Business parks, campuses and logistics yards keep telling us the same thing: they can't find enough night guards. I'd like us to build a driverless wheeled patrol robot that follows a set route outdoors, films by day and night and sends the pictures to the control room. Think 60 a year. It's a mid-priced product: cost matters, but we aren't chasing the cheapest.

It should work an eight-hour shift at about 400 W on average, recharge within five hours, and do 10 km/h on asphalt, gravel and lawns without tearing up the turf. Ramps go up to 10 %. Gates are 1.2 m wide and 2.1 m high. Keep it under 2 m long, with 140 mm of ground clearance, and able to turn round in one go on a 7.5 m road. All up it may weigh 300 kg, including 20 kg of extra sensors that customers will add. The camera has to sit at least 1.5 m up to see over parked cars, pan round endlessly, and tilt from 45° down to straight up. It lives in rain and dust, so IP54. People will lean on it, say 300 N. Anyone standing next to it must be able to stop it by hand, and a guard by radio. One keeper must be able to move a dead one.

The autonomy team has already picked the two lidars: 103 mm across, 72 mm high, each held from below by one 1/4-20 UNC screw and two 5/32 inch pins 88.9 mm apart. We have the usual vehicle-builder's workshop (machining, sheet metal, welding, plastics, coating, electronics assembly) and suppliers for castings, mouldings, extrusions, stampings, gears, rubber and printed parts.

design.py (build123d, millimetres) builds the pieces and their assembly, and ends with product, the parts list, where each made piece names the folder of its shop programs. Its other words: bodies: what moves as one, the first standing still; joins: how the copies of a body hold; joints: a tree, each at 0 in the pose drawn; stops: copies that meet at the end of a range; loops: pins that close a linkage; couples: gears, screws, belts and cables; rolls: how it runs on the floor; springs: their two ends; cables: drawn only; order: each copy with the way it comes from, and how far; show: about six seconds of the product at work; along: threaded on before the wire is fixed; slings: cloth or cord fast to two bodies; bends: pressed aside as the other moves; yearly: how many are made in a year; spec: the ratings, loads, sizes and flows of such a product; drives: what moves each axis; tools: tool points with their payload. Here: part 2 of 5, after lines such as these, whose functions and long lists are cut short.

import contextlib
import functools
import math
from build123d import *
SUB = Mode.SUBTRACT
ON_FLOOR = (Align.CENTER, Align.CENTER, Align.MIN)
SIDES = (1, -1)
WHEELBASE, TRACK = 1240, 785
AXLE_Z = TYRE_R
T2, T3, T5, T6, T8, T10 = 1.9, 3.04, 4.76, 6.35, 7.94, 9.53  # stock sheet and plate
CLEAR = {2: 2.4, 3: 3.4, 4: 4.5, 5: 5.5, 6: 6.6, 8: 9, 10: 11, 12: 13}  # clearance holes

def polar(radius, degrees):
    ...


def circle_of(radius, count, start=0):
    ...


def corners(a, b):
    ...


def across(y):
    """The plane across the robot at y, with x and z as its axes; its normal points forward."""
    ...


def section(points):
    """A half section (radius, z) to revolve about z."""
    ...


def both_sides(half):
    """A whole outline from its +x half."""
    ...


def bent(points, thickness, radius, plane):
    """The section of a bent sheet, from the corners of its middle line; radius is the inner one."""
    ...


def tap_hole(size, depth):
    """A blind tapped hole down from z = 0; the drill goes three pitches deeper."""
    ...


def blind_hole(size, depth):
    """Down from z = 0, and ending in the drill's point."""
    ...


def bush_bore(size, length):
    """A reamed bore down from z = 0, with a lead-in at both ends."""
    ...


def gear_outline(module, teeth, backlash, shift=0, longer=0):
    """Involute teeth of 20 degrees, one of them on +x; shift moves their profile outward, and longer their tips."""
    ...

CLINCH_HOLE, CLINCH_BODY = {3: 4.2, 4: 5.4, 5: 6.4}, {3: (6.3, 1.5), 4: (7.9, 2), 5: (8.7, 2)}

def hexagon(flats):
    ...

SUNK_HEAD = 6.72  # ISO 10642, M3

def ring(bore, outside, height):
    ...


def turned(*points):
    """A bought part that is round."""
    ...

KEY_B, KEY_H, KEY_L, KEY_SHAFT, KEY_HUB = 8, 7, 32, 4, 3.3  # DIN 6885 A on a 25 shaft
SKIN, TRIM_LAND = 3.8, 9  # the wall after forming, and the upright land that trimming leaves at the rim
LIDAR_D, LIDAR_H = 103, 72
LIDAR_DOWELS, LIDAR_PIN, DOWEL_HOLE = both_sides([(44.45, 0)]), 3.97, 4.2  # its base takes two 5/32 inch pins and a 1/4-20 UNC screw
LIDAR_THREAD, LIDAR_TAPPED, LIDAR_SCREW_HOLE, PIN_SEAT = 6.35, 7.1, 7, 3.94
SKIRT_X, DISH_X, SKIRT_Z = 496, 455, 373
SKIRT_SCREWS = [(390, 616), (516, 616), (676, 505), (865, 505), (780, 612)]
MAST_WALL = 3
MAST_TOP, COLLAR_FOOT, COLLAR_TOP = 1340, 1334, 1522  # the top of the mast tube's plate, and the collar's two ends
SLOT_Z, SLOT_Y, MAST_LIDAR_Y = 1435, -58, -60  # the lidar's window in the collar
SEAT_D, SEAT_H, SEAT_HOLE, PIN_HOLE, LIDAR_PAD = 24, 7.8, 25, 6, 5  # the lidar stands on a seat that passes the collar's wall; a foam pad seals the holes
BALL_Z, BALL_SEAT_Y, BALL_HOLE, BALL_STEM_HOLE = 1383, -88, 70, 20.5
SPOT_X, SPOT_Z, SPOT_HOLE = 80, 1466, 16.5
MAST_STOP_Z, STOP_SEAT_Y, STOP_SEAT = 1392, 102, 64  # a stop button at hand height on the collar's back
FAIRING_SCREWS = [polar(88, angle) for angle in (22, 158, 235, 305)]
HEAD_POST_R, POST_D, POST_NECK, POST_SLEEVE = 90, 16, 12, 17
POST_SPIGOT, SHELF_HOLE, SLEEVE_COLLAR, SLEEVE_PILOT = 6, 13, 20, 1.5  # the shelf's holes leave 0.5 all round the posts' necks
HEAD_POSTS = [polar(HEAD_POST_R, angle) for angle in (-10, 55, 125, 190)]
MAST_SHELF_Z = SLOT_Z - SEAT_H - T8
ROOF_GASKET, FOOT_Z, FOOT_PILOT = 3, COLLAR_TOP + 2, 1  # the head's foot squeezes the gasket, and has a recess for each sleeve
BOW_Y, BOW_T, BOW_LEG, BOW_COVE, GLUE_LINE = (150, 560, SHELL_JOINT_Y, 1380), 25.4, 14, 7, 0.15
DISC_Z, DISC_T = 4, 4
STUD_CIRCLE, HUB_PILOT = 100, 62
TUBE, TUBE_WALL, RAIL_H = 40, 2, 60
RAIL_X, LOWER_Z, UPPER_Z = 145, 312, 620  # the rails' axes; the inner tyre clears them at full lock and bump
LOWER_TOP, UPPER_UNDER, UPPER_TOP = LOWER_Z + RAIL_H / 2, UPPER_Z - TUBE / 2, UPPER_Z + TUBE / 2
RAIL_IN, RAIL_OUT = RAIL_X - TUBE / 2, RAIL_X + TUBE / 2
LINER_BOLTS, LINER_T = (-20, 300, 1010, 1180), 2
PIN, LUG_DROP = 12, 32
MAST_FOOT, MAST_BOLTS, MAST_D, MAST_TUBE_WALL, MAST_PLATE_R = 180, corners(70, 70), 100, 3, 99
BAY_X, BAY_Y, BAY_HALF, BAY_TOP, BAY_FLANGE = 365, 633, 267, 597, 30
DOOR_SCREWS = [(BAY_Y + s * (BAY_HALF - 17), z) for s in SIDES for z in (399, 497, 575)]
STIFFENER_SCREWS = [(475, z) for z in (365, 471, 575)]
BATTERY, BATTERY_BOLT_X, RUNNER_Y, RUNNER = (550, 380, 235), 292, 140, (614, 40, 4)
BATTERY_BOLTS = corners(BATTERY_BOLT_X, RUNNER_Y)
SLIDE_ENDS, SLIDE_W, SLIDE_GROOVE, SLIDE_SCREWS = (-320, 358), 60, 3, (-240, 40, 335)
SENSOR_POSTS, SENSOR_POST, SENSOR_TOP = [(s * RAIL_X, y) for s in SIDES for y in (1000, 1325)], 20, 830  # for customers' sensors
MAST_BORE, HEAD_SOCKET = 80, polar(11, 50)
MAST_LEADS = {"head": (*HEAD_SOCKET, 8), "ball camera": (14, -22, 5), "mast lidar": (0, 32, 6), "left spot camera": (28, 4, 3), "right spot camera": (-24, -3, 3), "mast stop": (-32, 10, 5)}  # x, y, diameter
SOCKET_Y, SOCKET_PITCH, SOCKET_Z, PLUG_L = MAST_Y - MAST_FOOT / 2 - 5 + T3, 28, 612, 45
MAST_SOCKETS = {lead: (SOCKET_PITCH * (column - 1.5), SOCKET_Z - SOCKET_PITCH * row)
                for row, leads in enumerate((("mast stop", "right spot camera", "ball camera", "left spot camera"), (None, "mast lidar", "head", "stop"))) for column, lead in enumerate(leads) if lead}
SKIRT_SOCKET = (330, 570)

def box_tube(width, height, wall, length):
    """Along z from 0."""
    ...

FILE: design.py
def make_mast_seat():
    with BuildPart() as seat:
        with BuildSketch():
            RectangleRounded(2 * RAIL_OUT - 20, MAST_FOOT + 10, 8)
            Circle(MAST_BORE / 2, mode=SUB)
            with Locations(*MAST_BOLTS):
                Circle(CLEAR[10] / 2, mode=SUB)
        extrude(amount=T10)
    return seat.part


def make_socket_plate():
    """It hangs from the mast's seat."""
    with BuildPart() as plate:
        with BuildSketch() as outline:
            with Locations((0, UPPER_TOP)):
                Rectangle(4 * SOCKET_PITCH, UPPER_TOP - SOCKET_Z + 1.5 * SOCKET_PITCH, align=(Align.CENTER, Align.MAX))
            fillet(outline.vertices().group_by(Axis.Y)[0], 8)
            with Locations(*MAST_SOCKETS.values()):
                Circle(SPOT_HOLE / 2, mode=SUB)
        extrude(amount=T3)
    return plate.part


def make_sensor_post():
    """Four of these pass the rear shell, and carry what customers add."""
    length = SENSOR_TOP - UPPER_TOP
    with BuildPart() as post:
        Cylinder(SENSOR_POST / 2, length, align=ON_FLOOR)
        with Locations((0, 0, length)):
            add(tap_hole(8, 16), mode=SUB)
    return post.part


def make_bay_floor():
    with BuildPart() as floor:
        with BuildSketch():
            Rectangle(2 * BAY_X, 2 * BAY_HALF)
            with Locations(*BATTERY_BOLTS):
                Circle(CLEAR[8] / 2, mode=SUB)
            with Locations(*[(x, s * RUNNER_Y) for x in SLIDE_SCREWS for s in SIDES]):
                Circle(1.5, mode=SUB)
        extrude(amount=T3)
    return floor.part


def make_battery_slide():
    """A runner of the battery slides in its groove, up to the shut end."""
    start, end = SLIDE_ENDS
    with BuildPart() as slide:
        with Locations((start, 0)):
            Box(end - start, SLIDE_W, T6, align=(Align.MIN, Align.CENTER, Align.MIN))
        with BuildSketch(Plane.XY.offset(T6)):
            with Locations((-RUNNER[0] / 2 - 0.5, 0)):
                RectangleRounded(end - start + 20, RUNNER[1] + 1, 10, align=(Align.MIN, Align.CENTER))
        extrude(amount=-SLIDE_GROOVE, mode=SUB)
        with Locations(*[(s * BATTERY_BOLT_X, 0) for s in SIDES]):
            Hole(CLEAR[8] / 2)
        with Locations(*[(x, 0, T6 - SLIDE_GROOVE) for x in SLIDE_SCREWS]):
            CounterSinkHole(CLEAR[3] / 2, SUNK_HEAD / 2, T6, 90)
    return slide.part


def make_bay_wall():
    """Its outer face lies on y = 0; the flanges point to +y."""
    x = BAY_X - T2 / 2
    with BuildPart() as wall:
        extrude(bent([(-x, BAY_FLANGE), (-x, T2 / 2), (x, T2 / 2), (x, BAY_FLANGE)], T2, 2, Plane.XY), BAY_TOP - LOWER_TOP - T3, dir=(0, 0, 1))
        with Locations(*[Plane.YZ * Pos(y - BAY_Y + BAY_HALF, z - LOWER_TOP - T3) for y, z in DOOR_SCREWS if y < BAY_Y]):
            Hole(CLINCH_HOLE[5] / 2)
        with Locations(Plane.XZ * Pos(-SKIRT_SOCKET[0], SKIRT_SOCKET[1] - LOWER_TOP - T3)):
            Hole(SPOT_HOLE / 2)
    return wall.part


def make_bay_door():
    with BuildPart() as door:
        with BuildSketch():
            with Locations((BAY_Y, LOWER_TOP)):
                RectangleRounded(2 * BAY_HALF, 285, 6, align=(Align.CENTER, Align.MIN))
            with Locations(*DOOR_SCREWS, *STIFFENER_SCREWS, *SKIRT_SCREWS):
                Circle(CLEAR[5] / 2, mode=SUB)
            with Locations((BOW_Y[1], UPPER_Z + 10)):
                RectangleRounded(24, 44, 10, mode=SUB)  # for the key that frees the front shell
        extrude(amount=T2)
    return door.part


def make_door_stiffener():
    (y, low), _, (_, high) = STIFFENER_SCREWS
    with BuildPart() as bar:
        with BuildSketch():
            with Locations((y, (low + high) / 2)):
                RectangleRounded(20, high - low + 20, 4)
            with Locations(*STIFFENER_SCREWS):
                Circle(2.5, mode=SUB)
        extrude(amount=T5)
    return bar.part


PILLAR = DISH_X - SKIN - BAY_X - T2


def make_skirt_pillar():
    with BuildPart() as pillar:
        revolve(section([(0, 0), (6.5, 0), (7, 0.5), (7, PILLAR - 0.5), (6.5, PILLAR), (0, PILLAR)]), Axis.Z)
        with Locations(Pos(0, 0, PILLAR), Rot(180, 0, 0)):
            add(tap_hole(5, 12), mode=SUB)
    return pillar.part


def liner(outline, bolts):
    with BuildPart() as sheet:
        with BuildSketch():
            Polygon(*outline, align=None)
            with Locations(*[(y, UPPER_Z) for y in bolts]):
                Circle(CLEAR[6] / 2, mode=SUB)
            with Locations(*[(y, UPPER_Z) for y in BOW_Y]):
                Circle(8, mode=SUB)
        extrude(amount=LINER_T)
    return sheet.part


def make_front_liner():
    return liner([(-50, 637), (-50, 450), (80, 450), (130, 405), (362, 405), (362, 637)], LINER_BOLTS[:2])


def make_rear_liner():
    return liner([(905, 637), (905, 360), (960, 360), (1200, 540), (1200, 637)], LINER_BOLTS[2:])


def make_mast_foot():
    with BuildPart() as foot:
        with BuildSketch():
            RectangleRounded(MAST_FOOT, MAST_FOOT, 12)
            Circle(MAST_BORE / 2, mode=SUB)
            with Locations(*MAST_BOLTS):
                Circle(CLEAR[10] / 2, mode=SUB)
        extrude(amount=T10)
    return foot.part


MAST_TUBE = MAST_TOP - UPPER_TOP - 3 * T10


def make_mast_tube():
    return ring(MAST_D - 2 * MAST_TUBE_WALL, MAST_D, MAST_TUBE)


def make_mast_plate():
    with BuildPart() as plate:
        with BuildSketch():
            Circle(MAST_PLATE_R)
            Circle(MAST_BORE / 2, mode=SUB)
            with Locations(*HEAD_POSTS):
                Circle(POST_NECK / 2, mode=SUB)
            with Locations(*FAIRING_SCREWS):
                Circle(2.5, mode=SUB)
        extrude(amount=T10)
    return plate.part


def make_lead_plug():
    """Foam, pushed up into the mast's seat once the leads hang down the mast, and slit to take them; with it out, they follow head and collar freely."""
    with BuildPart() as plug:
        with BuildSketch():
            Circle(MAST_BORE / 2 + 2)
            for x, y, d in MAST_LEADS.values():
                with Locations(Pos(x, y) * Rot(0, 0, math.degrees(math.atan2(y, x)))):
                    Circle(d / 2, mode=SUB)
                    Rectangle(MAST_BORE / 2, 0.8, align=(Align.MIN, Align.CENTER), mode=SUB)
        extrude(amount=10)
    return plug.part


SLEEVE_FOOT = MAST_SHELF_Z + T8 - SLEEVE_PILOT
SLEEVE_L = FOOT_Z + FOOT_PILOT - SLEEVE_FOOT


def make_head_post():
    """A spigot sets it in the mast's plate. The lidar's shelf lies on its shoulder; its neck ends 0.5 under the top of the sleeve that clamps the shelf."""
    shoulder, length, r, neck = MAST_SHELF_Z - MAST_TOP, FOOT_Z + FOOT_PILOT - 0.5 - MAST_TOP, POST_D / 2, POST_NECK / 2 - 0.03
    with BuildPart() as post:
        revolve(section([(0, -POST_SPIGOT), (neck - 0.4, -POST_SPIGOT), (neck, 0.4 - POST_SPIGOT), (neck, 0), (r, 0), (r, shoulder), (neck, shoulder), (neck, length - 3), (neck - 1.5, length), (0, length)]), Axis.Z)
        with Locations(Pos(0, 0, -POST_SPIGOT) * Rot(180, 0, 0)):
            add(tap_hole(8, 22), mode=SUB)
        with Locations((0, 0, length)):
            add(tap_hole(6, 18), mode=SUB)
    return post.part


def make_post_sleeve():
    """Both ends are alike; the collar's roof lies on the upper shoulder."""
    bore, r, body, end = SHELF_HOLE / 2, POST_SLEEVE / 2, SLEEVE_COLLAR / 2, FOOT_Z + FOOT_PILOT - COLLAR_TOP + MAST_WALL
    half = [(bore, 0), (r - 0.3, 0), (r, 0.3), (r, end), (body - 0.3, end), (body, end + 0.3)]
    return turned(*half, *[(x, SLEEVE_L - z) for x, z in half[::-1]])


def make_mast_shelf():
    """It ties the lidar to the mast, metal to metal; with the collar it lifts off the posts as one."""
    with BuildPart() as shelf:
        with BuildSketch():
            Circle(HEAD_POST_R + 11)
            with Locations((0, (BALL_SEAT_Y + STOP_SEAT_Y) / 2)):
                Rectangle(2 * HEAD_POST_R + 30, STOP_SEAT_Y - BALL_SEAT_Y - 2 * (MAST_WALL + 3), mode=Mode.INTERSECT)
            with Locations((0, 30)):
                RectangleRounded(76, 84, 20, mode=SUB)  # for the leads
            with Locations(*HEAD_POSTS):
                Circle(SHELF_HOLE / 2, mode=SUB)
            with Locations((0, MAST_LIDAR_Y)):
                Circle(LIDAR_SCREW_HOLE / 2, mode=SUB)
                with Locations(*LIDAR_DOWELS):
                    Circle(2, mode=SUB)
        extrude(amount=T8)
        with Locations(*[(x, y, T8) for x, y in HEAD_POSTS]):
            Hole(POST_SLEEVE / 2 + 0.1, SLEEVE_PILOT)
    return shelf.part


def make_lidar_seat():
    return ring(LIDAR_SCREW_HOLE, SEAT_D, SEAT_H)


def make_lidar_pad():
    with BuildPart() as pad:
        with BuildSketch():
            SlotOverall(LIDAR_D - 1, 14)
            Circle(SEAT_D / 2 + 6)
            Circle(SEAT_D / 2, mode=SUB)
            with Locations(*LIDAR_DOWELS):
                Circle(2, mode=SUB)
        extrude(amount=LIDAR_PAD)
    return pad.part


def make_pin_bar():
    """It lies under a lidar's screw and holds its two pins; drawn off, it leaves the lidar free to slide out."""
    with BuildPart() as bar:
        with BuildSketch():
            RectangleRounded(LIDAR_D + 1, 16, 3)
            Circle(LIDAR_SCREW_HOLE / 2, mode=SUB)
            with Locations(*LIDAR_DOWELS):
                Circle(PIN_SEAT / 2, mode=SUB)
        extrude(amount=T6)
    return bar.part


def make_roof_gasket():
    with BuildPart() as gasket:
        with BuildSketch():
            Circle(HEAD_POST_R + 7)
            Circle(HEAD_POST_R - 22, mode=SUB)
            with Locations(*HEAD_POSTS):
                Circle(POST_SLEEVE / 2 + 3)
                Circle(POST_SLEEVE / 2, mode=SUB)
        extrude(amount=ROOF_GASKET)
    return gasket.part


# ---- Front suspension and steering between the rails
ARM_IN, ARM_OUT, ARM_Z = 70, 240, (240, 385)  # the wishbones' pivots
ARM_T, ARM_HALF, ARM_EYE, FORK_HALF = 24, 55, 24, 30
UPRIGHT_T, BUSH_GAP = 30, 1.25  # a bush's flange and its end play
BULKHEAD_Y = ARM_HALF + BUSH_GAP
DAMPER_FOOT, DAMPER_TOP = (ARM_OUT, 425), (208, 660)
DAMPER = math.dist(DAMPER_FOOT, DAMPER_TOP)
LUG_GRIP = TUBE + 2 * T5
KINGPIN_X, KINGPIN, BOSS_HALF = 318, 16, 35
EAR_IN, WEB_IN, EAR_R = BOSS_HALF + BUSH_GAP, 28, 25  # the knuckle, from the kingpin at the axle's height
STEER_ARM, ACKERMANN, ARM_END_R = 100, 17, 17
STEER_BALL = polar(STEER_ARM, 90 + ACKERMANN)
BALL_RISE, BALL_SOCKET = 25, 50  # the track rod end, M12
AXIAL_D, AXIAL_BACK, AXIAL_COLLAR = 30, 14, 28  # the axial joint: its housing, and its two shoulders from the ball's centre
RACK_D, RACK_Y, RACK_Z, RACK_TRAVEL = 20, 104, AXLE_Z - EAR_IN + BALL_RISE, 41
RACK_STOP = 80  # the axial joints meet the housing here, 7 before a steering arm would go over centre
RACK_HALF, RACK_TAPPED = RACK_STOP + RACK_TRAVEL, 17
RACK_BALL = RACK_HALF + AXIAL_BACK
RACK_MODULE, PINION_TEETH, PINION_W, RACK_GAPS, RACK_BACKLASH = 2, 22, 22, 17, 0.15
RACK_PITCH_LINE = RACK_D / 2 - RACK_MODULE
PINION_X, PINION_Y = 40, RACK_Y + RACK_PITCH_LINE + RACK_MODULE * PINION_TEETH / 2  # off the middle, so that no tooth reaches the bush
TIE_ROD = math.dist((RACK_BALL, RACK_Y), (KINGPIN_X + STEER_BALL[0], STEER_BALL[1]))
GEAR_HALF, GEAR_FRONT, GEAR_FLOOR, GEAR_TOP, GEAR_BACK = 45, BULKHEAD_Y + T8, RACK_Z - 24, RACK_Z + 28, PINION_Y + 48
RACK_CASE, BOOT_SPIGOT, BOOT_SEAT, RACK_RECESS, BUSH_FLANGE, BUSH_SEAT = PINION_X + GEAR_HALF, 38, 12, 32, 1.5, 21
AIR_WAY, AIR_WAY_Z, AIR_WAY_DEPTH = 7, RACK_Z + 13.5, 47  # over the bush and past its end, so that air passes from boot to boot
YOKE_BORE, YOKE_PLUG, YOKE_BACK, YOKE_POCKET, YOKE_PLAY = 20.5, 22, RACK_Y - 29, 15, 0.1
GEAR_BOLTS = [(x, RACK_Z + z) for x in (-42, 14) for z in (-9, 17)]
GEARBOX_BOLTS, GEARBOX_PILOT, PINION_BORE = circle_of(50, 4, 45), 80, 20
HUB_FACE = TRACK / 2 + DISC_Z
HUB_FLANGE, HUB_FLANGE_R = 12, 64
HUB_IN, HUB_OUT, HUB_CAP, CAP_GRIP = 369, 425, 8, 0.15  # the outer faces of the two bearings; the seat of the cap, and the cap's oversize
HUB_SEAL, HUB_SEAL_W = 40, 7
BEARING_D, BEARING_BORE, BEARING_W = 52, 25, 15  # 6205-2RS
BEARING_GRIP, LIGHT_GRIP = 0.02, 0.012  # the interference of a pressed ring; the lighter one on a shaft, or under 20 across


def make_wishbone():
    """The inner pivot runs along y through the origin."""
    span, fork_in = ARM_OUT - ARM_IN, UPRIGHT_T / 2 + BUSH_GAP
    half = [(-14, ARM_HALF - ARM_EYE), (-14, ARM_HALF), (22, ARM_HALF), (span - 30, FORK_HALF), (span + 14, FORK_HALF), (span + 14, fork_in), (span - 38, fork_in)]
    half = [(88, 9), (24, ARM_HALF - ARM_EYE), *half]
    with BuildPart() as arm:
        with BuildSketch() as outline:
            Polygon(*half, *[(x, -y) for x, y in half[::-1]], align=None)
            fillet(outline.vertices().filter_by(lambda v: 23 < v.X < span - 35), 8)
        extrude(amount=ARM_T / 2, both=True)
        with Locations(across(-ARM_HALF)):
            add(bush_bore(PIN + 2, 2 * ARM_HALF), mode=SUB)
        with Locations(across(0) * Pos(span, 0)):
            Hole(PIN / 2)
    return arm.part


def make_upright():
    """Drawn in the robot's x and z; it holds the kingpin between the wishbones."""
    high, top = AXLE_Z + BOSS_HALF, DAMPER_FOOT[1] + 17
    under, nose = AXLE_Z - BOSS_HALF, KINGPIN_X + 19
    with BuildPart() as upright:
        with BuildSketch() as outline:
            Polygon((ARM_OUT - 17, under), (nose - 6, under), (nose, under + 8), (nose, high - 8), (nose - 6, high), (ARM_OUT + 42, high), (ARM_OUT + 17, high + 45), (ARM_OUT + 17, top), (ARM_OUT - 17, top), align=None)
            fillet(outline.vertices().filter_by(lambda v: v.Y == top or v.X < ARM_OUT), 15)
            fillet(outline.vertices().filter_by(lambda v: ARM_OUT < v.X < KINGPIN_X and under <= v.Y <= high + 45), 10)
        extrude(amount=UPRIGHT_T / 2, both=True)
        with Locations(*[(ARM_OUT, z, UPRIGHT_T / 2) for z in (*ARM_Z, DAMPER_FOOT[1])]):
            add(bush_bore(PIN + 2, UPRIGHT_T), mode=SUB)
        with Locations(Pos(KINGPIN_X, high) * Rot(-90, 0, 0)):
            add(bush_bore(KINGPIN + 2, 2 * BOSS_HALF), mode=SUB)
    return upright.part


def pivot_pin(size, grip, flats, thread):
    """A fitted bolt from hexagon bar; the face under its head is z = 0. The nut draws the fork in by 0.2, and then tightens on the shoulder."""
    r, shoulder, tip, head = (size - 0.05) / 2, 0.2 - grip, -grip - 1.35 * thread - 4.2, 0.55 * size
    with BuildPart() as pin:
        revolve(section([(0, 0), (r, 0), (r, shoulder + 0.3), (r - 0.3, shoulder), (thread / 2, shoulder), (thread / 2, tip + 1), (thread / 2 - 0.6, tip), (0, tip)]), Axis.Z)
        extrude(hexagon(flats), head)
    return pin.part


def make_long_pin():
    return pivot_pin(PIN, 2 * (BULKHEAD_Y + T8), 17, 8)


def make_fork_pin():
    return pivot_pin(PIN, 2 * FORK_HALF, 17, 8)


def make_short_pin():
    return pivot_pin(PIN, LUG_GRIP, 17, 8)


def make_kingpin():
    return pivot_pin(KINGPIN, 2 * (EAR_IN + T8), 22, 12)


def make_left_knuckle():
    """A clevis about the kingpin; its lower ear runs on as the steering arm."""
    ear, web, (x, y) = EAR_IN + T8 / 2, WEB_IN + T8 / 2, STEER_BALL
    with BuildPart() as knuckle:
        extrude(bent([(0, ear), (web, ear), (web, -ear), (0, -ear)], T8, 12, Plane.XZ), EAR_R, both=True)
        with BuildSketch(Plane.XY.offset(EAR_IN)):
            Circle(EAR_R)
            Rectangle(2 * EAR_R, 2 * EAR_R, align=(Align.MIN, Align.CENTER), mode=SUB)
        extrude(amount=T8)
        with BuildSketch(Plane.XY.offset(-EAR_IN - T8)):
            with BuildLine():
                side = Vector(*polar(ARM_END_R, ACKERMANN))
                Polyline(Vector(x, y) + side, (0, EAR_R + 18), (0, -EAR_R))
                ThreePointArc((0, -EAR_R), polar(EAR_R, 225), (-EAR_R, 0))
                Line((-EAR_R, 0), Vector(x, y) - side)
                ThreePointArc(Vector(x, y) - side, polar(STEER_ARM + ARM_END_R, 90 + ACKERMANN), Vector(x, y) + side)
            make_face()
            with Locations(STEER_BALL):
                Circle(6.1, mode=SUB)
        extrude(amount=T8)
        Hole(KINGPIN / 2)
        with Locations(Plane.YZ.offset(web)):
            Hole(10, T8)
    return knuckle.part


def make_right_knuckle():
    with BuildPart() as knuckle:
        add(mirror(make_left_knuckle(), Plane.YZ, mode=Mode.PRIVATE))
    return knuckle.part


def make_spindle():
    """z is the distance from the robot's middle, as on the front hub."""
    web, r = KINGPIN_X + WEB_IN, BEARING_BORE / 2
    with BuildPart() as spindle:
        revolve(section([(0, web + 1), (9.4, web + 1), (9.9, web + 1.5), (9.9, web + T8), (HUB_SEAL / 2, web + T8), (HUB_SEAL / 2, HUB_IN - 1.5), (HUB_SEAL / 2 - 1, HUB_IN - 0.5), (16.5, HUB_IN - 0.5), (16.5, HUB_IN), (r, HUB_IN),
                         (r, HUB_OUT - 4), (r - 0.5, HUB_OUT - 3), (8, HUB_OUT - 3), (8, HUB_OUT + 26), (6.7, HUB_OUT + 27.3), (0, HUB_OUT + 27.3)]), Axis.Z)
    return spindle.part


def make_front_hub():
    """A lip seal shuts its inner end, and a cap its outer one."""
    r, back, pilot = (BEARING_D - BEARING_GRIP) / 2, HUB_FACE - HUB_FLANGE, HUB_PILOT / 2 - 0.1
    start, end = HUB_IN - HUB_SEAL_W - 1, HUB_OUT + HUB_CAP
    with BuildPart() as hub:
        revolve(section([(r + 0.5, start), (32.5, start), (33, start + 0.5), (33, back), (HUB_FLANGE_R, back), (HUB_FLANGE_R, HUB_FACE), (pilot, HUB_FACE), (pilot, end - 1), (pilot - 1, end), (r + 0.5, end),
                         (r, end - 0.5), (r, HUB_OUT - BEARING_W), (23, HUB_OUT - BEARING_W), (23, HUB_IN + BEARING_W), (r, HUB_IN + BEARING_W), (r, start + 0.5)]), Axis.Z)
        with PolarLocations(STUD_CIRCLE / 2, 4):
            Hole(6, HUB_OUT)
    return hub.part


def make_hub_cap():
    """Its bead lies on the hub's end, at z = 0."""
    r = (BEARING_D + CAP_GRIP) / 2
    return turned((r - 1, -7), (r - 0.4, -7), (r, -6), (r, 0), (r + 2, 0), (r + 2, 2), (r - 1, 3), (r - 3, 20), (r - 7, 24), (0, 24), (0, 23), (r - 7.5, 23), (r - 4, 19.5), (r - 2, 2.5), (r - 1, 0))


def make_hub_spacer():
    return ring(BEARING_BORE + 0.4, 32, HUB_OUT - HUB_IN - 2 * BEARING_W)


# The tie rod and its boot have z from the inner ball outward
TIE_FLATS, TIE_D, TIE_TAPPED, TIE_HEXAGON, TIE_END = 19, 18, 19, (70, 88), round(TIE_ROD - BALL_SOCKET + 20)
BOOT_CUFF, BOOT_WALL, BOOT_FOLDS, BOOT_ROOT, BOOT_CREST, CLIP_W = (55, 66), 1.2, 7, 19, 25, 7


def make_tie_rod():
    """It turns with the inner ball in the thread of the track rod end, which sets the toe."""
    start, end = TIE_HEXAGON
    with BuildPart() as rod:
        revolve(section([(0, AXIAL_COLLAR), (TIE_D / 2 - 0.5, AXIAL_COLLAR), (TIE_D / 2, AXIAL_COLLAR + 0.5), (TIE_D / 2, start), (6, start), (6, TIE_END - 1), (5, TIE_END), (0, TIE_END)]), Axis.Z)
        extrude(Pos(0, 0, start) * hexagon(TIE_FLATS), end - start)
        with Locations(Pos(0, 0, AXIAL_COLLAR) * Rot(180, 0, 0)):
            add(tap_hole(12, TIE_TAPPED), mode=SUB)
    return rod.part


def make_inner_ball_stud():
    with BuildPart() as stud:
        Sphere(10)
        revolve(section([(0, 0), (5.5, 0), (5.5, AXIAL_COLLAR - 6), (6, AXIAL_COLLAR - 6), (6, AXIAL_COLLAR + 16), (0, AXIAL_COLLAR + 16)]), Axis.Z)
        extrude(Pos(0, 0, AXIAL_COLLAR) * hexagon(15), -6)
    return stud.part


def make_inner_ball_socket():
    with BuildPart() as socket:
        revolve(section([(0, -AXIAL_BACK - 14), (6, -AXIAL_BACK - 14), (6, -AXIAL_BACK), (AXIAL_D / 2, -AXIAL_BACK), (AXIAL_D / 2, 7), (10, 7), (0, 0)]), Axis.Z)
        Box(27, 40, 60, mode=Mode.INTERSECT)
        Sphere(10.03, mode=SUB)
    return socket.part


def make_outer_ball_stud():
    with BuildPart() as stud:
        Sphere(11)
        Cylinder(6, 2 * BALL_RISE + 1, align=(Align.CENTER, Align.CENTER, Align.MAX))
        extrude(Pos(0, 0, -BALL_RISE) * hexagon(17), 5)
    return stud.part


def make_outer_ball_socket():
    with BuildPart() as socket:
        Sphere(16)
        with Locations(Plane.YZ):
            Cylinder(9.5, BALL_SOCKET, align=ON_FLOOR)
        with Locations(Plane.YZ.offset(BALL_SOCKET)):
            Hole(6, 28)
        Sphere(11.03, mode=SUB)
        revolve(section([(0, 0), (22, -17), (0, -17)]), Axis.Z, mode=SUB)
    return socket.part


def make_rack_boot():
    """Its large cuff lies on the housing's spigot, about the z axis; the folds lean over to the tie rod, toward +x."""
    lean = Rot(0, math.degrees(math.asin((RACK_Y - STEER_BALL[1]) / TIE_ROD)), 0)
    start, (neck, end) = RACK_CASE + BOOT_SEAT - RACK_BALL, BOOT_CUFF
    folds = [(start + (neck - 6 - start) * k / (2 * BOOT_FOLDS), BOOT_CREST - BOOT_WALL if k % 2 else BOOT_ROOT) for k in range(2 * BOOT_FOLDS + 1)]
    circles = [(start - BOOT_SEAT + 1, BOOT_SPIGOT / 2), *folds, (neck, TIE_D / 2), (end, TIE_D / 2)]
    with BuildPart() as boot:
        for wall, mode in ((BOOT_WALL, Mode.ADD), (0, SUB)):
            add(Solid.make_loft([(lean if z > 0 else Location()) * Pos(0, 0, z) * Wire.make_circle(r + wall) for z, r in circles], ruled=True), mode=mode)
    return boot.part


def boot_clip(seat):
    """An ear clamp, pinched shut on a cuff of the boot."""
    bore = seat + 2 * BOOT_WALL - 0.4
    with BuildPart() as clip:
        add(ring(bore, bore + 1.2, CLIP_W))
        with Locations((0, bore / 2 + 1.8, CLIP_W / 2)):
            Box(6, 3, CLIP_W)
            Box(4.8, 1.8, CLIP_W, mode=SUB)
    return clip.part


def make_rack():
    """Along z, teeth toward +y."""
    pitch, r, slope = math.pi * RACK_MODULE, RACK_D / 2 - 0.025, math.tan(math.radians(20))
    width = lambda height: pitch / 4 + RACK_BACKLASH / 2 + height * slope
    with BuildPart() as rack:
        revolve(section([(0, -RACK_HALF), (r - 0.6, -RACK_HALF), (r, 0.6 - RACK_HALF), (r, RACK_HALF - 0.6), (r - 0.6, RACK_HALF), (0, RACK_HALF)]), Axis.Z)
        with BuildSketch(Plane.YZ):
            with Locations((RACK_PITCH_LINE, PINION_X)), GridLocations(0, pitch, 1, RACK_GAPS):
                Polygon((-1.25 * RACK_MODULE, -width(-1.25 * RACK_MODULE)), (3, -width(3)), (3, width(3)), (-1.25 * RACK_MODULE, width(-1.25 * RACK_MODULE)), align=None)
        extrude(amount=RACK_D, both=True, mode=SUB)
        with Locations(Pos(0, 0, RACK_HALF), Pos(0, 0, -RACK_HALF) * Rot(180, 0, 0)):
            add(tap_hole(12, RACK_TAPPED), mode=SUB)
    return rack.part


def make_yoke_plug():
    with BuildPart() as plug:
        Cylinder(YOKE_PLUG / 2, 10, align=(Align.CENTER, Align.CENTER, Align.MAX))
        extrude(hexagon(10), -6, mode=SUB)
    return plug.part


def make_rack_yoke():
    """Its spring holds the rack in mesh, and the plug behind it takes the teeth's thrust. Its back is z = 0; the rack runs along x."""
    reach = RACK_Y - YOKE_BACK
    with BuildPart() as yoke:
        add(ring(12.7, YOKE_BORE - 0.2, YOKE_POCKET))
        with Locations((0, 0, YOKE_POCKET)):
            Cylinder(YOKE_BORE / 2 - 0.1, reach - 5 - YOKE_POCKET, align=ON_FLOOR)
        with Locations(Plane.YZ * Pos(0, reach)):
            Hole(RACK_D / 2, YOKE_BORE)
    return yoke.part


def make_pinion():
    with BuildPart() as pinion:
        extrude(gear_outline(RACK_MODULE, PINION_TEETH, RACK_BACKLASH), PINION_W)
        with Locations((0, 0, PINION_W)):
            add(bush_bore(PINION_BORE + 0.04, PINION_W), mode=SUB)
        Box(PINION_BORE / 2 + 2.8, 6, PINION_W, align=(Align.MIN, Align.CENTER, Align.MIN), mode=SUB)  # keyway, DIN 6885
    return pinion.part


def make_steering_housing():
    """Shut all round by the gearbox, the yoke's plug and the boots, and packed with grease."""
    near, far, left, end = RACK_Y - 22, RACK_Y + 22, PINION_X - GEAR_HALF, RACK_CASE + BOOT_SEAT
    with BuildPart() as housing:
        with BuildSketch(Plane.XY.offset(GEAR_FLOOR)) as outline:
            Polygon((54, GEAR_FRONT), (54, near), (RACK_CASE, near), (RACK_CASE, GEAR_BACK), (left, GEAR_BACK), (left, far), (-RACK_CASE, far), (-RACK_CASE, near), (-54, near), (-54, GEAR_FRONT), align=None)
            fillet(outline.vertices().filter_by(lambda v: abs(v.X) < 60 and near - 1 < v.Y < far + 1), 8.5)
        extrude(amount=GEAR_TOP - GEAR_FLOOR)
        with Locations(Plane.YZ * Pos(RACK_Y, RACK_Z)):
            Cylinder(BOOT_SPIGOT / 2, 2 * end)
            Hole(RACK_D / 2 + 1, end)
        with Locations(Plane.YZ.offset(end) * Pos(RACK_Y, RACK_Z)):
            Hole(RACK_RECESS / 2, end - RACK_STOP)
        with Locations(Plane.ZY.offset(end) * Pos(RACK_Z, RACK_Y)):
            Hole(RACK_RECESS / 2, end - RACK_STOP + BUSH_FLANGE)
            Hole(RACK_D / 2 + 1.5, end - RACK_STOP + BUSH_FLANGE + BUSH_SEAT)
        with Locations(Plane.ZY.offset(end) * Pos(AIR_WAY_Z, RACK_Y)):
            add(blind_hole(AIR_WAY, AIR_WAY_DEPTH), mode=SUB)
        with Locations((PINION_X, PINION_Y, GEAR_TOP)):
            Hole(26, GEAR_TOP - GEAR_FLOOR - 8)
            Hole(GEARBOX_PILOT / 2 + 0.03, 3.5)
            with Locations(*GEARBOX_BOLTS):
                add(tap_hole(6, 10), mode=SUB)
        with Locations(across(GEAR_FRONT) * Pos(PINION_X, RACK_Z)):
            Hole(YOKE_BORE / 2, RACK_Y - GEAR_FRONT)
            Hole(YOKE_PLUG / 2, YOKE_BACK - GEAR_FRONT + 2.5)
        with Locations(*[across(GEAR_FRONT) * Pos(*bolt) for bolt in GEAR_BOLTS]):
            add(tap_hole(8, 18), mode=SUB)
    return housing.part


def make_steering_gearbox():
    """Planetary, 50:1; its flange lies on z = 0 and the shaft points down."""
    with BuildPart() as case:
        with BuildSketch():
            RectangleRounded(2 * GEAR_HALF, 2 * GEAR_HALF, 8)
            with Locations(*GEARBOX_BOLTS):
                Circle(CLEAR[6] / 2, mode=SUB)
        extrude(amount=10)
        revolve(section([(0, -3), (GEARBOX_PILOT / 2, -3), (GEARBOX_PILOT / 2, 100), (30, 106), (0, 106)]), Axis.Z)
        with Locations((0, 0, 106)):
            Box(60, 60, 22, align=ON_FLOOR)
        revolve(section([(0, -3), (10.1, -3), (10.1, 20), (33, 20), (33, 90), (7.1, 90), (7.1, 128), (0, 128)]), Axis.Z, mode=SUB)
    return case.part


def make_steering_output():
    """The gearbox's planet carrier and keyed shaft."""
    with BuildPart() as shaft:
        revolve(section([(0, -40), (9.4, -40), (PINION_BORE / 2 + 0.008, -39.4), (PINION_BORE / 2 + 0.008, 20.2), (31, 20.2), (31, 80), (0, 80)]), Axis.Z)
        with Locations((0, 0, -28)):
            Box(PINION_BORE / 2 + 2.5, 6, 20, align=(Align.MIN, Align.CENTER, Align.CENTER))
    return shaft.part


def make_steering_servo():
    """400 W, 60 flange, with its encoder cap and plug; it comes mounted on the gearbox."""
    with BuildPart() as motor:
        with BuildSketch(Plane.XY.offset(128)) as outline:
            Rectangle(60, 60)
            chamfer(outline.vertices(), 7)
        extrude(amount=92)
        with Locations((0, 0, 220)):
            Cylinder(27, 26, align=ON_FLOOR)
        with Locations((0, 35, 205)):
            Box(22, 14, 18)
        revolve(section([(0, 128), (7.1, 128), (7.1, 140), (15.5, 140), (15.5, 205), (0, 205)]), Axis.Z, mode=SUB)
    return motor.part


def make_steering_rotor():
    return turned((0, 80.5), (7, 80.5), (7, 140.2), (15, 140.2), (15, 204), (0, 204))


# ---- Coil-over damper, bought: z runs from the fork's pin to the eye
SPRING_FOOT, SPRING_TOP, SPRING_R, SPRING_TURNS, STROKE = 58, 200, 25, 9, 40
DAMPER_NECK, BUMP_RUBBER, EYE_BUSH, EYE_W = 151, 16, 26, 24


def make_damper_body():
    with BuildPart() as body:
        with Locations((0, 0, 11)):
            Box(28, LUG_GRIP, 50)
        fillet(body.edges().filter_by(Axis.Y).group_by(Axis.Z)[0], 12)
        Box(40, UPRIGHT_T + 2 * BUSH_GAP, 54, mode=SUB)
        revolve(section([(0, 36), (16, 36), (16, SPRING_FOOT - 6), (30, SPRING_FOOT - 6), (30, SPRING_FOOT), (16, SPRING_FOOT), (16, DAMPER_NECK), (6.05, DAMPER_NECK), (6.05, 106 + STROKE), (13, 106 + STROKE), (13, 98 - STROKE), (0, 98 - STROKE)]), Axis.Z)
        with Locations(across(0)):
            Hole(PIN / 2)
    return body.part


def make_damper_rod():
    with BuildPart() as rod:
        revolve(section([(0, 98), (12.95, 98), (12.95, 106), (6, 106), (6, SPRING_TOP), (30, SPRING_TOP), (30, SPRING_TOP + 5), (9, SPRING_TOP + 8), (9, DAMPER - 8), (0, DAMPER - 8)]), Axis.Z)
        with Locations(across(0) * Pos(0, DAMPER)):
            Cylinder(EYE_BUSH / 2 + 4, EYE_W)
            Hole(EYE_BUSH / 2)
    return rod.part


def make_damper_bush():
    """Rubber, bonded to the steel sleeve that the pin clamps."""
    with BuildPart() as bush:
        with Locations(across(0) * Pos(0, DAMPER)):
            Cylinder(EYE_BUSH / 2, EYE_W)
            Cylinder(9, TUBE - 0.2)
            Hole(PIN / 2)
    return bush.part


def make_bump_rubber():
    return turned((6, SPRING_TOP), (15, SPRING_TOP), (11, SPRING_TOP - BUMP_RUBBER), (6, SPRING_TOP - BUMP_RUBBER))

def damper_spring(wire):
    height = SPRING_TOP - SPRING_FOOT - wire
    with BuildPart() as spring:
        with BuildLine():
            coil = Helix(height / SPRING_TURNS, height, SPRING_R, center=(0, 0, SPRING_FOOT + wire / 2))
        with BuildSketch(Plane(coil @ 0, z_dir=coil % 0)):
            Circle(wire / 2)
        sweep(is_frenet=True)
    return spring.part


# ---- Rear axle. Its parts have z along the robot's x, x rearward and y up
SWING_Y, SWING_Z = 900, LOWER_Z - RAIL_H / 2 - LUG_DROP
SWING_W, SWING_WALL, SLEEVE_D = 30, 3, 24
AXLE_TUBE, CASE_HALF, AXLE_END, FLANGE_HALF = 60, 50, 310, 52
AXLE_BOLTS, CASE_SPIGOT = circle_of(54, 4, 45), 50
REAR_BEARING = 335
REAR_DAMPER_TOP = UPPER_UNDER - LUG_DROP
REAR_DAMPER_FOOT = REAR_DAMPER_TOP - DAMPER
INPUT_ANGLE = 27
INPUT, COUNTER = polar(135, INPUT_ANGLE), polar(90, INPUT_ANGLE + 31)
MOTOR_BOLTS, BRAKE_BOLTS = circle_of(65, 4, INPUT_ANGLE), circle_of(56, 3, INPUT_ANGLE)
SHAFT_KEYS = (33, 380)
HUB_END = HUB_FACE + 8
TERMINAL_BOX, TERMINAL_X, TERMINAL_Z, ENCODER_Z = 50, 8, 135, 178  # the motor's terminal box stands clear of its flange's screws


def make_trailing_arm():
    with BuildPart() as arm:
        add(Pos(0, 0, -22) * box_tube(SWING_W, TUBE, SWING_WALL, WHEELBASE - AXLE_TUBE / 2 - SWING_Y + 22))
        with Locations(Plane.YZ):
            Hole(SLEEVE_D / 2)
    return arm.part


GUSSET_TIP, DRIVER_HOLE = (-140, 10), 11


def make_arm_gusset():
    """One on each side of a trailing arm, welded along the arm and all round the axle tube: the arm's load goes into the tube's four walls."""
    x, z = GUSSET_TIP
    with BuildPart() as gusset:
        with BuildSketch() as outline:
            Polygon((x, z), (x, -z), (-FLANGE_HALF, -FLANGE_HALF), (FLANGE_HALF, -FLANGE_HALF), (FLANGE_HALF, FLANGE_HALF), (-FLANGE_HALF, FLANGE_HALF), align=None)
            fillet(outline.vertices(), 10)
            RectangleRounded(AXLE_TUBE + 0.3, AXLE_TUBE + 0.3, 4, mode=SUB)
            with Locations(*AXLE_BOLTS):
                Circle(DRIVER_HOLE / 2, mode=SUB)  # for the key of the flange's screws
        extrude(amount=T3)
    return gusset.part


SHIM = 1.5  # shims, chosen to centre the axle, locate the left pivot; the right one floats by as much
SLEEVE = TUBE - 2 * BUSH_GAP - 2 * SHIM


def make_arm_sleeve():
    r, bore = SLEEVE_D / 2 - 0.1, PIN / 2 + 1
    with BuildPart() as sleeve:
        revolve(section([(bore + 0.5, 0), (r - 0.5, 0), (r, 0.5), (r, SLEEVE - 0.5), (r - 0.5, SLEEVE), (bore + 0.5, SLEEVE), (bore, SLEEVE - 0.5), (bore, 0.5)]), Axis.Z)
    return sleeve.part


def make_axle_tube():
    return box_tube(AXLE_TUBE, AXLE_TUBE, 3, AXLE_END - CASE_HALF - T8)


def make_axle_flange():
    """Faced and bored after welding, in line with the bearing's seat."""
    with BuildPart() as flange:
        with BuildSketch():
            RectangleRounded(2 * FLANGE_HALF, 2 * FLANGE_HALF, 14)
            Circle(CASE_SPIGOT / 2 + 0.02, mode=SUB)
            with Locations(*AXLE_BOLTS):
                Circle(CLEAR[8] / 2, mode=SUB)
        extrude(amount=T8)
    return flange.part


BLOCK_FOOT = AXLE_Z + AXLE_TUBE / 2 - REAR_DAMPER_FOOT


def make_damper_block():
    with BuildPart() as block:
        with Locations((0, 0, BLOCK_FOOT)):
            Box(UPRIGHT_T, 30, 16 - BLOCK_FOOT, align=ON_FLOOR)
        with Locations(Plane.YZ.offset(UPRIGHT_T / 2)):
            add(bush_bore(PIN + 2, UPRIGHT_T), mode=SUB)
    return block.part


REAR_SEAL = REAR_BEARING + BEARING_W + 4
HOUSING_END, HOUSING_SPIGOT = REAR_SEAL + HUB_SEAL_W + 1, 6


def make_bearing_housing():
    """Its spigot centres it in the axle tube; the seat of bearing and seal is bored after welding."""
    r, clip, spigot, start = (BEARING_D - BEARING_GRIP) / 2, REAR_BEARING + BEARING_W, AXLE_TUBE / 2 - 3.1, AXLE_END - HOUSING_SPIGOT
    with BuildPart() as housing:
        revolve(section([(22, start), (spigot - 0.5, start), (spigot, start + 0.5), (spigot, AXLE_END), (45, AXLE_END), (45, AXLE_END + 8), (33, AXLE_END + 16), (33, HOUSING_END - 1), (32, HOUSING_END), (r + 0.5, HOUSING_END), (r, HOUSING_END - 0.5),
                         (r, clip + 2.15), (27.5, clip + 2.15), (27.5, clip), (r, clip), (r, REAR_BEARING), (22, REAR_BEARING)]), Axis.Z)
    return housing.part


def make_half_shaft():
    r, seat = BEARING_BORE / 2, (BEARING_BORE + LIGHT_GRIP) / 2
    with BuildPart() as shaft:
        revolve(section([(0, 12), (r - 1, 12), (r - 0.02, 13), (r - 0.02, 58), (13.5, 58), (15, 62), (15, REAR_BEARING), (seat, REAR_BEARING), (seat, HUB_END - 4), (r - 0.5, HUB_END - 3), (8, HUB_END - 3), (8, HUB_END + 26), (6.7, HUB_END + 27.3), (0, HUB_END + 27.3)]), Axis.Z)
        with BuildSketch(Plane.YZ.offset(r - KEY_SHAFT)):
            with Locations(*[(0, z) for z in SHAFT_KEYS]):
                SlotOverall(KEY_L, KEY_B, rotation=90)
        extrude(amount=KEY_H, mode=SUB)
    return shaft.part


def make_rear_hub():
    r, start, back, pilot = BEARING_BORE / 2 + 0.02, REAR_BEARING + BEARING_W, HUB_FACE - HUB_FLANGE, HUB_PILOT / 2 - 0.1
    with BuildPart() as hub:
        revolve(section([(r + 0.5, start), (16.8, start), (16.8, start + 2.5), (HUB_SEAL / 2 - 1, start + 2.5), (HUB_SEAL / 2, start + 4), (HUB_SEAL / 2, back - 7), (27, back), (HUB_FLANGE_R, back), (HUB_FLANGE_R, HUB_FACE), (pilot, HUB_FACE), (pilot, HUB_END - 1), (pilot - 1, HUB_END), (r + 0.5, HUB_END), (r, HUB_END - 0.5), (r, start + 0.5)]), Axis.Z)
        with Locations((0, 0, start)):
            Box(BEARING_BORE / 2 + KEY_HUB, KEY_B, HUB_END - start, align=(Align.MIN, Align.CENTER, Align.MIN), mode=SUB)
        with PolarLocations(STUD_CIRCLE / 2, 4):
            Hole(6, HUB_END)
    return hub.part


def make_gear_case():
    """Two-stage differential reducer, 28:1, bought with the five gear parts that follow."""
    lobes = (((0, 0), 88), (COUNTER, 72), (INPUT, 76))
    with BuildPart() as case:
        for mode, wall, half in ((Mode.ADD, 0, CASE_HALF), (SUB, 8, 30)):
            with BuildSketch():
                for centre, radius in lobes:
                    with Locations(centre):
                        Circle(radius - wall)
            extrude(amount=half, both=True, mode=mode)
        with Locations((0, 0, CASE_HALF), (0, 0, -CASE_HALF)):
            Cylinder(CASE_SPIGOT / 2, 10)
        Hole(19.05)
        with Locations(COUNTER):
            Cylinder(10.05, 80, mode=SUB)
        with Locations(INPUT):
            Hole(10.05)
            with Locations((0, 0, CASE_HALF)):
                Hole(15.05, 21)
                Hole(40, 3.5)  # the motor's pilot
        with Locations(*[(x, y, s * CASE_HALF) for x, y in AXLE_BOLTS for s in SIDES], *[(INPUT[0] + x, INPUT[1] + y, CASE_HALF) for x, y in MOTOR_BOLTS]):
            Hole(4, 16)
        with Locations(*[(INPUT[0] + x, INPUT[1] + y, -CASE_HALF) for x, y in BRAKE_BOLTS]):
            Hole(3, 16)
    return case.part


def make_differential_cage():
    half = [(0, 1.9), (25, 1.9), (25, 20), (19.05, 20), (19.05, 29.9), (28, 29.9), (28, 10), (76, 10)]
    return turned(*half, *[(r, -z) for r, z in half[::-1]])


def make_side_gear():
    with BuildPart() as gear:
        revolve(section([(0, 2), (24.9, 2), (24.9, 19.9), (19, 19.9), (19, 55), (BEARING_BORE / 2, 55), (BEARING_BORE / 2, 10), (0, 10)]), Axis.Z)
        with Locations((0, 0, 10)):
            Box(BEARING_BORE / 2 + KEY_HUB, KEY_B, 45, align=(Align.MIN, Align.CENTER, Align.MIN), mode=SUB)
    return gear.part


def make_countershaft():
    return turned((0, -39.8), (10, -39.8), (10, -28), (61.5, -28), (61.5, -14), (13.5, -14), (13.5, 29), (10, 29), (10, 39.8), (0, 39.8))


def make_input_shaft():
    """A keyed socket for the motor, and a keyed stub for the brake."""
    with BuildPart() as shaft:
        revolve(section([(0, -80), (10, -80), (10, -29.8), (12, -29.8), (12, 12), (18, 12), (18, 29.9), (15, 29.9), (15, 46), (9.5, 46), (9.5, 15), (0, 15)]), Axis.Z)
        with Locations((0, 0, 15)):
            Box(12.3, 6, 31, align=(Align.MIN, Align.CENTER, Align.MIN), mode=SUB)
        with Locations((0, 0, -69)):
            Box(12.5, 6, 20, align=(Align.MIN, Align.CENTER, Align.CENTER))
    return shaft.part


def make_motor_housing():
    with BuildPart() as housing:
        with BuildSketch():
            RectangleRounded(112, 112, 10, rotation=INPUT_ANGLE + 45)
            with Locations(*MOTOR_BOLTS):
                Circle(CLEAR[8] / 2, mode=SUB)
        extrude(amount=12)
        revolve(section([(0, -3), (39.97, -3), (39.97, 0), (55, 0), (55, 165), (40, 165), (38, 190), (0, 190)]), Axis.Z)
        with Locations((TERMINAL_X, 61, TERMINAL_Z)):
            Box(TERMINAL_BOX, 34, TERMINAL_BOX)
        revolve(section([(0, -3), (9.55, -3), (9.55, 18), (50, 18), (50, 150), (9.55, 150), (9.55, 168), (30, 168), (30, 186), (0, 186)]), Axis.Z, mode=SUB)
    return housing.part


def make_motor_stator():
    return turned((33, 24), (46, 24), (46, 38), (50, 38), (50, 130), (46, 130), (46, 144), (33, 144), (33, 130), (30.5, 130), (30.5, 38), (33, 38))


def make_motor_rotor():
    """Keyed shaft, magnets and encoder disc."""
    with BuildPart() as rotor:
        revolve(section([(0, -33), (9.49, -33), (9.49, 18.2), (13, 18.2), (13, 38), (30, 38), (30, 130), (13, 130), (13, 149.8), (9.49, 149.8), (9.49, 175), (24, 175), (24, 177), (0, 177)]), Axis.Z)
        with Locations((0, 0, -19)):
            Box(12, 6, 22, align=(Align.MIN, Align.CENTER, Align.CENTER))
    return rotor.part


BRAKE_L, BRAKE_R, LEVER_Z, LEVER_W, LEVER_R, LEVER_END, RELEASE = 57.4, 64, 30, 14, 68, 86, 12
SWITCH_X, SWITCH_Z, SWITCH_HALF = 80, 10, 12


def make_brake_body():
    """A shut can, with the release lever's two pivots and two stops; x points rearward."""
    corner = Rot(0, -RELEASE, 0) * Pos(LEVER_R + 4, 0, LEVER_W / 2)
    with BuildPart() as body:
        revolve(section([(17.5, 0), (BRAKE_R, 0), (BRAKE_R, BRAKE_L), (0, BRAKE_L), (0, 34), (17.5, 34), (17.5, 18), (51, 18), (51, 9), (17.5, 9)]), Axis.Z)
        for low, high in ((LEVER_Z - LEVER_W / 2 - 5, LEVER_Z - LEVER_W / 2), (LEVER_Z + corner.position.Z, BRAKE_L)):
            with Locations((LEVER_R - 1, 0, low)):
                Box(10, 12, high - low, align=ON_FLOOR)
        with Locations(*[across(s * LEVER_R) * Pos(0, LEVER_Z) for s in SIDES]):
            Cylinder(4, 12)
        with Locations(*[(x, -y, 0) for x, y in BRAKE_BOLTS]):
            Hole(CLEAR[6] / 2, BRAKE_L)
    return body.part


def make_brake_lever():
    """A stirrup behind the tail panel, too short for a hand: the keeper screws a handle into its boss as a key. Held outward, it leaves the axle free; let go, it springs back."""
    with BuildPart() as lever:
        with Locations((0, 0, LEVER_Z)):
            Cylinder(LEVER_R + 4, LEVER_W)
            Hole(LEVER_R, LEVER_W)
            with Locations((-7, 0, 0)):
                Box(LEVER_R, 200, 20, align=(Align.MAX, Align.CENTER, Align.CENTER), mode=SUB)
        with Locations(Plane.YZ.offset(LEVER_R + 2) * Pos(0, LEVER_Z)):
            Cylinder(LEVER_W / 2 - 0.5, LEVER_END - LEVER_R - 2, align=ON_FLOOR)
        with Locations(Plane.YZ.offset(LEVER_END) * Pos(0, LEVER_Z)):
            Hole(4, 12)
        with Locations(across(0) * Pos(0, LEVER_Z)):
            Hole(4.05)
    return lever.part


def make_brake_switch():
    """It sits on the can, and is closed only while the lever's boss rests on its plunger."""
    with BuildPart() as switch:
        with Locations((SWITCH_X + 10, 0, SWITCH_Z)):
            Box(SWITCH_X + 14 - BRAKE_R, 2 * SWITCH_HALF, 16, align=(Align.MAX, Align.CENTER, Align.CENTER))
        Cylinder(BRAKE_R, BRAKE_L, align=ON_FLOOR, mode=SUB)
        with Locations((SWITCH_X, 0, SWITCH_Z)):
            Cylinder(3, LEVER_Z - LEVER_W / 2 + 0.5 - SWITCH_Z, align=ON_FLOOR)
    return switch.part


def make_brake_disc():
    with BuildPart() as disc:
        revolve(section([(10, 9.15), (50, 9.15), (50, 17.85), (17, 17.85), (17, 29), (10, 29)]), Axis.Z)
        Box(12.8, 6, 30, align=(Align.MIN, Align.CENTER, Align.MIN), mode=SUB)
    return disc.part


DRUM_D, DRUM_WALL, DRUM_TOP, DRUM_GASKET, COVER_FOOT = 166, 2.5, 1602.3, 3, 1604.5
NECK_R, BARREL_R, BARREL_HALF, COVER_WALL, TOP_SEAM = 72, 73, 86, 3, 45
COVER_BOLT_Y, COVER_BOLT_Z, COVER_SCREW, COVER_DOWELS = 64, 1650, 44, both_sides([(30, -30)])
COVER_SLOT, POCKET_D, POCKET_MOUTH = DOWEL_HOLE + 1, 8, 18  # the second dowel stands in a slot; the bolts' pockets open out where their wall would run thin
DECK_TOP, DECK_R, DECK_SCREW_DROP, DECK_GROOVE = 1555, 80.3, 3, (158, 2.65)  # an O-ring seals the deck in the drum
DECK_UNDER = DECK_TOP - T10
DECK_SCREWS, HUB_SCREWS, POST_SCREWS = (30, 150, 270), circle_of(24, 3), circle_of(24, 3, 110)
# The drum hangs over a step of the foot; behind that, a V-ring on the hub runs on the foot's top
HUB_D, HUB_FLANGE_D, V_RING_W, POST_FLANGE, POST_FLANGE_T = 40, 57, 9, 58, 5
FOOT_TOP, FOOT_FLANGE, FOOT_STEP, FOOT_BOSS = DECK_UNDER - V_RING_W, 5, 158, (62, 8)
SHAFT_D, SHAFT_BORE, SHAFT_FLAT = 20, 12.6, 9.3
SMALL_D, SMALL_W = 32, 7  # 6804
TAIL_D, TAIL_W = 16, 5  # 625
SMALL_SEAT, TAIL_SEAT = SMALL_D - BEARING_GRIP, TAIL_D + 0.02
PAN_LOW, PAN_HIGH, PAN_TOP = 1540, 1572, 1599
CHEEK_X, CHEEK_HALF, CHEEK_R, CHEEK_SCREW, CHEEK_DOWEL = 52, 27, 50, 11, 21
TILT_HALF, TILT_SET, FLANGE_FACE, FLANGE_SCREWS = 78, 70, 88, circle_of(20, 3, 90)
TILT_SEAL, TILT_SEAL_BORE, TILT_SEAL_W = 55, 70, 8  # a lip seal in each cover runs on the tilt flange
TILT_RANGE, TILT_HOME, STOP_R, STOP_ANGLE, STOP_PIN, STOP_SLOT = (-47, 92), -45, 22.5, 30, 5, 5.4  # a pin in the right flange runs in an arc slot of the cheek
# Home sensors: they meet magnets in the foot and in the right tilt flange, and their nuts set the gap. Tilt is homed at its lower end
PAN_SENSOR, TILT_MAGNET, TILT_SENSOR = polar(50, 225), polar(STOP_R, 270), polar(STOP_R, 270 + TILT_HOME)
SENSOR_L, SENSOR_GAP, MAGNET_HOLE, MAGNET_T = 30, 1.5, 4.1, 3
# The worm set of both axes, from the wheel's axis at the face that carries the set
WORM_MODULE, WHEEL_TEETH, WORM_D, WHEEL_W, WHEEL_BACKLASH = 0.8, 50, 14, 8, 0.08
WORM_X, WORM_H, WORM_HALF = (WORM_D + WORM_MODULE * WHEEL_TEETH) / 2, 26, 9
LEAD = math.pi * WORM_MODULE
LEAD_ANGLE = math.degrees(math.atan(WORM_MODULE / WORM_D))
PLATE_IN, MOTOR_WALL, TAIL_WALL, BRACKET_HALF, BRACKET_BASE = 21.5, 4.3, 14.5, 21, 7
ADJUSTER_D, ADJUSTER_L, ADJUSTER_NOSE, SPANNER_HOLES = 18, 9.5, 3.5, both_sides([(5, 0)])  # M18 x 1
ADJUSTER_TAPPED = TAIL_WALL - TAIL_W - 1.5
NEMA_SIDE, NEMA_PITCH, NEMA_PILOT, NEMA_L = 42.3, 31, 22, 38
WORM_SET, THRUST_W = 15, 4
WORM_END = PLATE_IN + MOTOR_WALL - 2 - THRUST_W  # a thrust bearing lies between it and the stepper's pilot
WHEEL_HUB, CLUTCH_D, CLUTCH_W = 13, 22, 12  # a tolerance ring lets the wheel slip before a hand can break its teeth
WHEEL_NOSE = 9
WORM_SCREWS, WORM_DOWELS = [(42, s * 12) for s in SIDES], [(32, s * 12) for s in SIDES]
HEAD_BOARD, HEAD_BOARD_HOLES, HEAD_BOARD_Z = (60, 66), corners(21, 28), 1628
HEAD_PLUGS = {"slip ring": (-25, -8), "pan": (25, -9), "tilt": (25, 9), "camera": (0, 28), "lamp": (-25, 10)}
CASE_R, CASE_FLAT, CASE_WALL, CASE_HALF_L = 52, 44, 4, 100
CASE_PORTS, CAMERA_X = corners(21, 40.5), FLANGE_FACE + CASE_FLAT
CASE_GASKET, CASE_END = 1, CASE_HALF_L - 0.8
SHIELD_T, SHIELD_HALF, SHIELD_SCREWS = 2, 120, [(5, -55), (5, 55)]
CAMERA_WINDOW, LAMP_WINDOW, WIPER_AT, MODULE_SCREWS = 46, 70, (-30, -22), [(0, 18), (0, -18)]
DUSK_AT, DUSK_D = (0, 33), 6  # the light sensor over the window


def make_head_foot():
    """The head comes off as one by the four screws in its flange, and its lead's plug under the mast."""
    r, step, boss, low, flange, floor = HEAD_POST_R + 10, FOOT_STEP / 2, FOOT_BOSS[0] / 2, FOOT_Z - FOOT_BOSS[1], FOOT_Z + FOOT_FLANGE, FOOT_TOP - POST_FLANGE_T
    with BuildPart() as foot:
        revolve(section([(0, low), (boss, low), (boss, FOOT_Z), (r, FOOT_Z), (r, flange - 1), (r - 1, flange), (step, flange), (step, FOOT_TOP - 0.5), (step - 0.5, FOOT_TOP),
                         (POST_FLANGE / 2 + 0.3, FOOT_TOP), (POST_FLANGE / 2, FOOT_TOP - 0.3), (POST_FLANGE / 2, floor), (19.5, floor), (19.5, low + 7), (0, low + 7)]), Axis.Z)
        for places, size in ((HEAD_POSTS, CLEAR[6]), (POST_SCREWS, CLEAR[4]), ([HEAD_SOCKET], 16)):
            with Locations(*[(x, y, FOOT_Z) for x, y in places]):
                Hole(size / 2)
        with Locations(*[(x, y, FOOT_Z) for x, y in HEAD_POSTS]):
            Hole(POST_SLEEVE / 2 + 0.1, FOOT_PILOT)
        with Locations((*PAN_SENSOR, FOOT_TOP)):
            add(blind_hole(MAGNET_HOLE, MAGNET_T), mode=SUB)
    return foot.part


def make_pan_post():
    """The pan axle stands still; the slip ring sits in its bore."""
    r, bore, seat, flange = SHAFT_D / 2, SHAFT_BORE / 2, FOOT_TOP - POST_FLANGE_T, POST_FLANGE / 2 - 0.02
    with BuildPart() as post:
        revolve(section([(bore, seat), (flange - 0.5, seat), (flange, seat + 0.5), (flange, FOOT_TOP), (11.75, FOOT_TOP), (11.75, PAN_LOW), (r, PAN_LOW), (r, PAN_TOP - 1), (r - 1, PAN_TOP), (bore, PAN_TOP)]), Axis.Z)
        with Locations(*[(x, y, seat) for x, y in POST_SCREWS]):
            Hole(2, 6)
    return post.part


def make_pan_hub():
    r, under, pilot = SMALL_SEAT / 2, DECK_UNDER, HUB_D / 2 - 0.02
    with BuildPart() as hub:
        revolve(section([(r + 0.3, PAN_LOW), (HUB_FLANGE_D / 2, PAN_LOW), (HUB_FLANGE_D / 2, under), (pilot, under), (pilot, PAN_HIGH - 0.5), (pilot - 0.5, PAN_HIGH), (r + 0.3, PAN_HIGH), (r, PAN_HIGH - 0.3), (r, PAN_HIGH - SMALL_W), (14.5, PAN_HIGH - SMALL_W), (14.5, PAN_LOW + SMALL_W), (r, PAN_LOW + SMALL_W), (r, PAN_LOW + 0.3)]), Axis.Z)
        with Locations(*[(x, y, under) for x, y in HUB_SCREWS]):
            Hole(1.5, 6)
    return hub.part


def make_pan_spacer():
    return ring(SHAFT_D + 0.5, 24, PAN_HIGH - PAN_LOW - 2 * SMALL_W)


def make_pan_deck():
    groove, width = DECK_GROOVE
    with BuildPart() as deck:
        add(Pos(0, 0, -T10) * ring(HUB_D, 2 * DECK_R, T10))
        add(Pos(0, 0, 1.2 - T10) * ring(groove, DRUM_D, width), mode=SUB)
        cheek = CHEEK_X + T10 / 2
        for places, size in ((WORM_SCREWS + corners(cheek, CHEEK_SCREW), CLEAR[4]), (WORM_DOWELS + corners(cheek, CHEEK_DOWEL), 4), ([PAN_SENSOR], CLEAR[5])):
            with Locations(*places):
                Hole(size / 2)
        with Locations(*HUB_SCREWS):
            CounterSinkHole(CLEAR[3] / 2, SUNK_HEAD / 2, T10, 90)
        with Locations(*[Rot(0, 0, angle) * Pos(DECK_R, 0, -DECK_SCREW_DROP) * Rot(0, 90, 0) for angle in DECK_SCREWS]):
            add(tap_hole(3, 7), mode=SUB)
    return deck.part


def make_v_ring():
    """It is stretched onto the hub; its lip, toward z = 0, is drawn 0.6 into the foot."""
    r = HUB_FLANGE_D / 2
    return turned((r - 0.6, V_RING_W), (r + 4, V_RING_W), (r + 5, 4), (r + 1.8, 3.8), (r + 5.6, -0.1), (r + 5, -0.6), (r - 0.6, 3.5))


DRUM_FOOT, DRUM_LEAD_IN = FOOT_Z + FOOT_FLANGE + 2, 3


def make_drum():
    """A lead-in of 20 degrees takes it over the deck's O-ring."""
    r, bore = DRUM_D / 2, DRUM_D / 2 - DRUM_WALL
    with BuildPart() as drum:
        revolve(section([(bore + polar(DRUM_LEAD_IN, 20)[1], DRUM_FOOT), (r, DRUM_FOOT), (r, DRUM_TOP), (bore, DRUM_TOP), (bore, DRUM_FOOT + polar(DRUM_LEAD_IN, 20)[0])]), Axis.Z)
        with Locations(*[Rot(0, 0, angle) * Pos(DRUM_D / 2, 0, DECK_TOP - DECK_SCREW_DROP) * Rot(0, 90, 0) for angle in DECK_SCREWS]):
            CounterSinkHole(CLEAR[3] / 2, SUNK_HEAD / 2, 5, 90)
    return drum.part


def make_drum_gasket():
    return ring(DRUM_D - 8, DRUM_D, DRUM_GASKET)
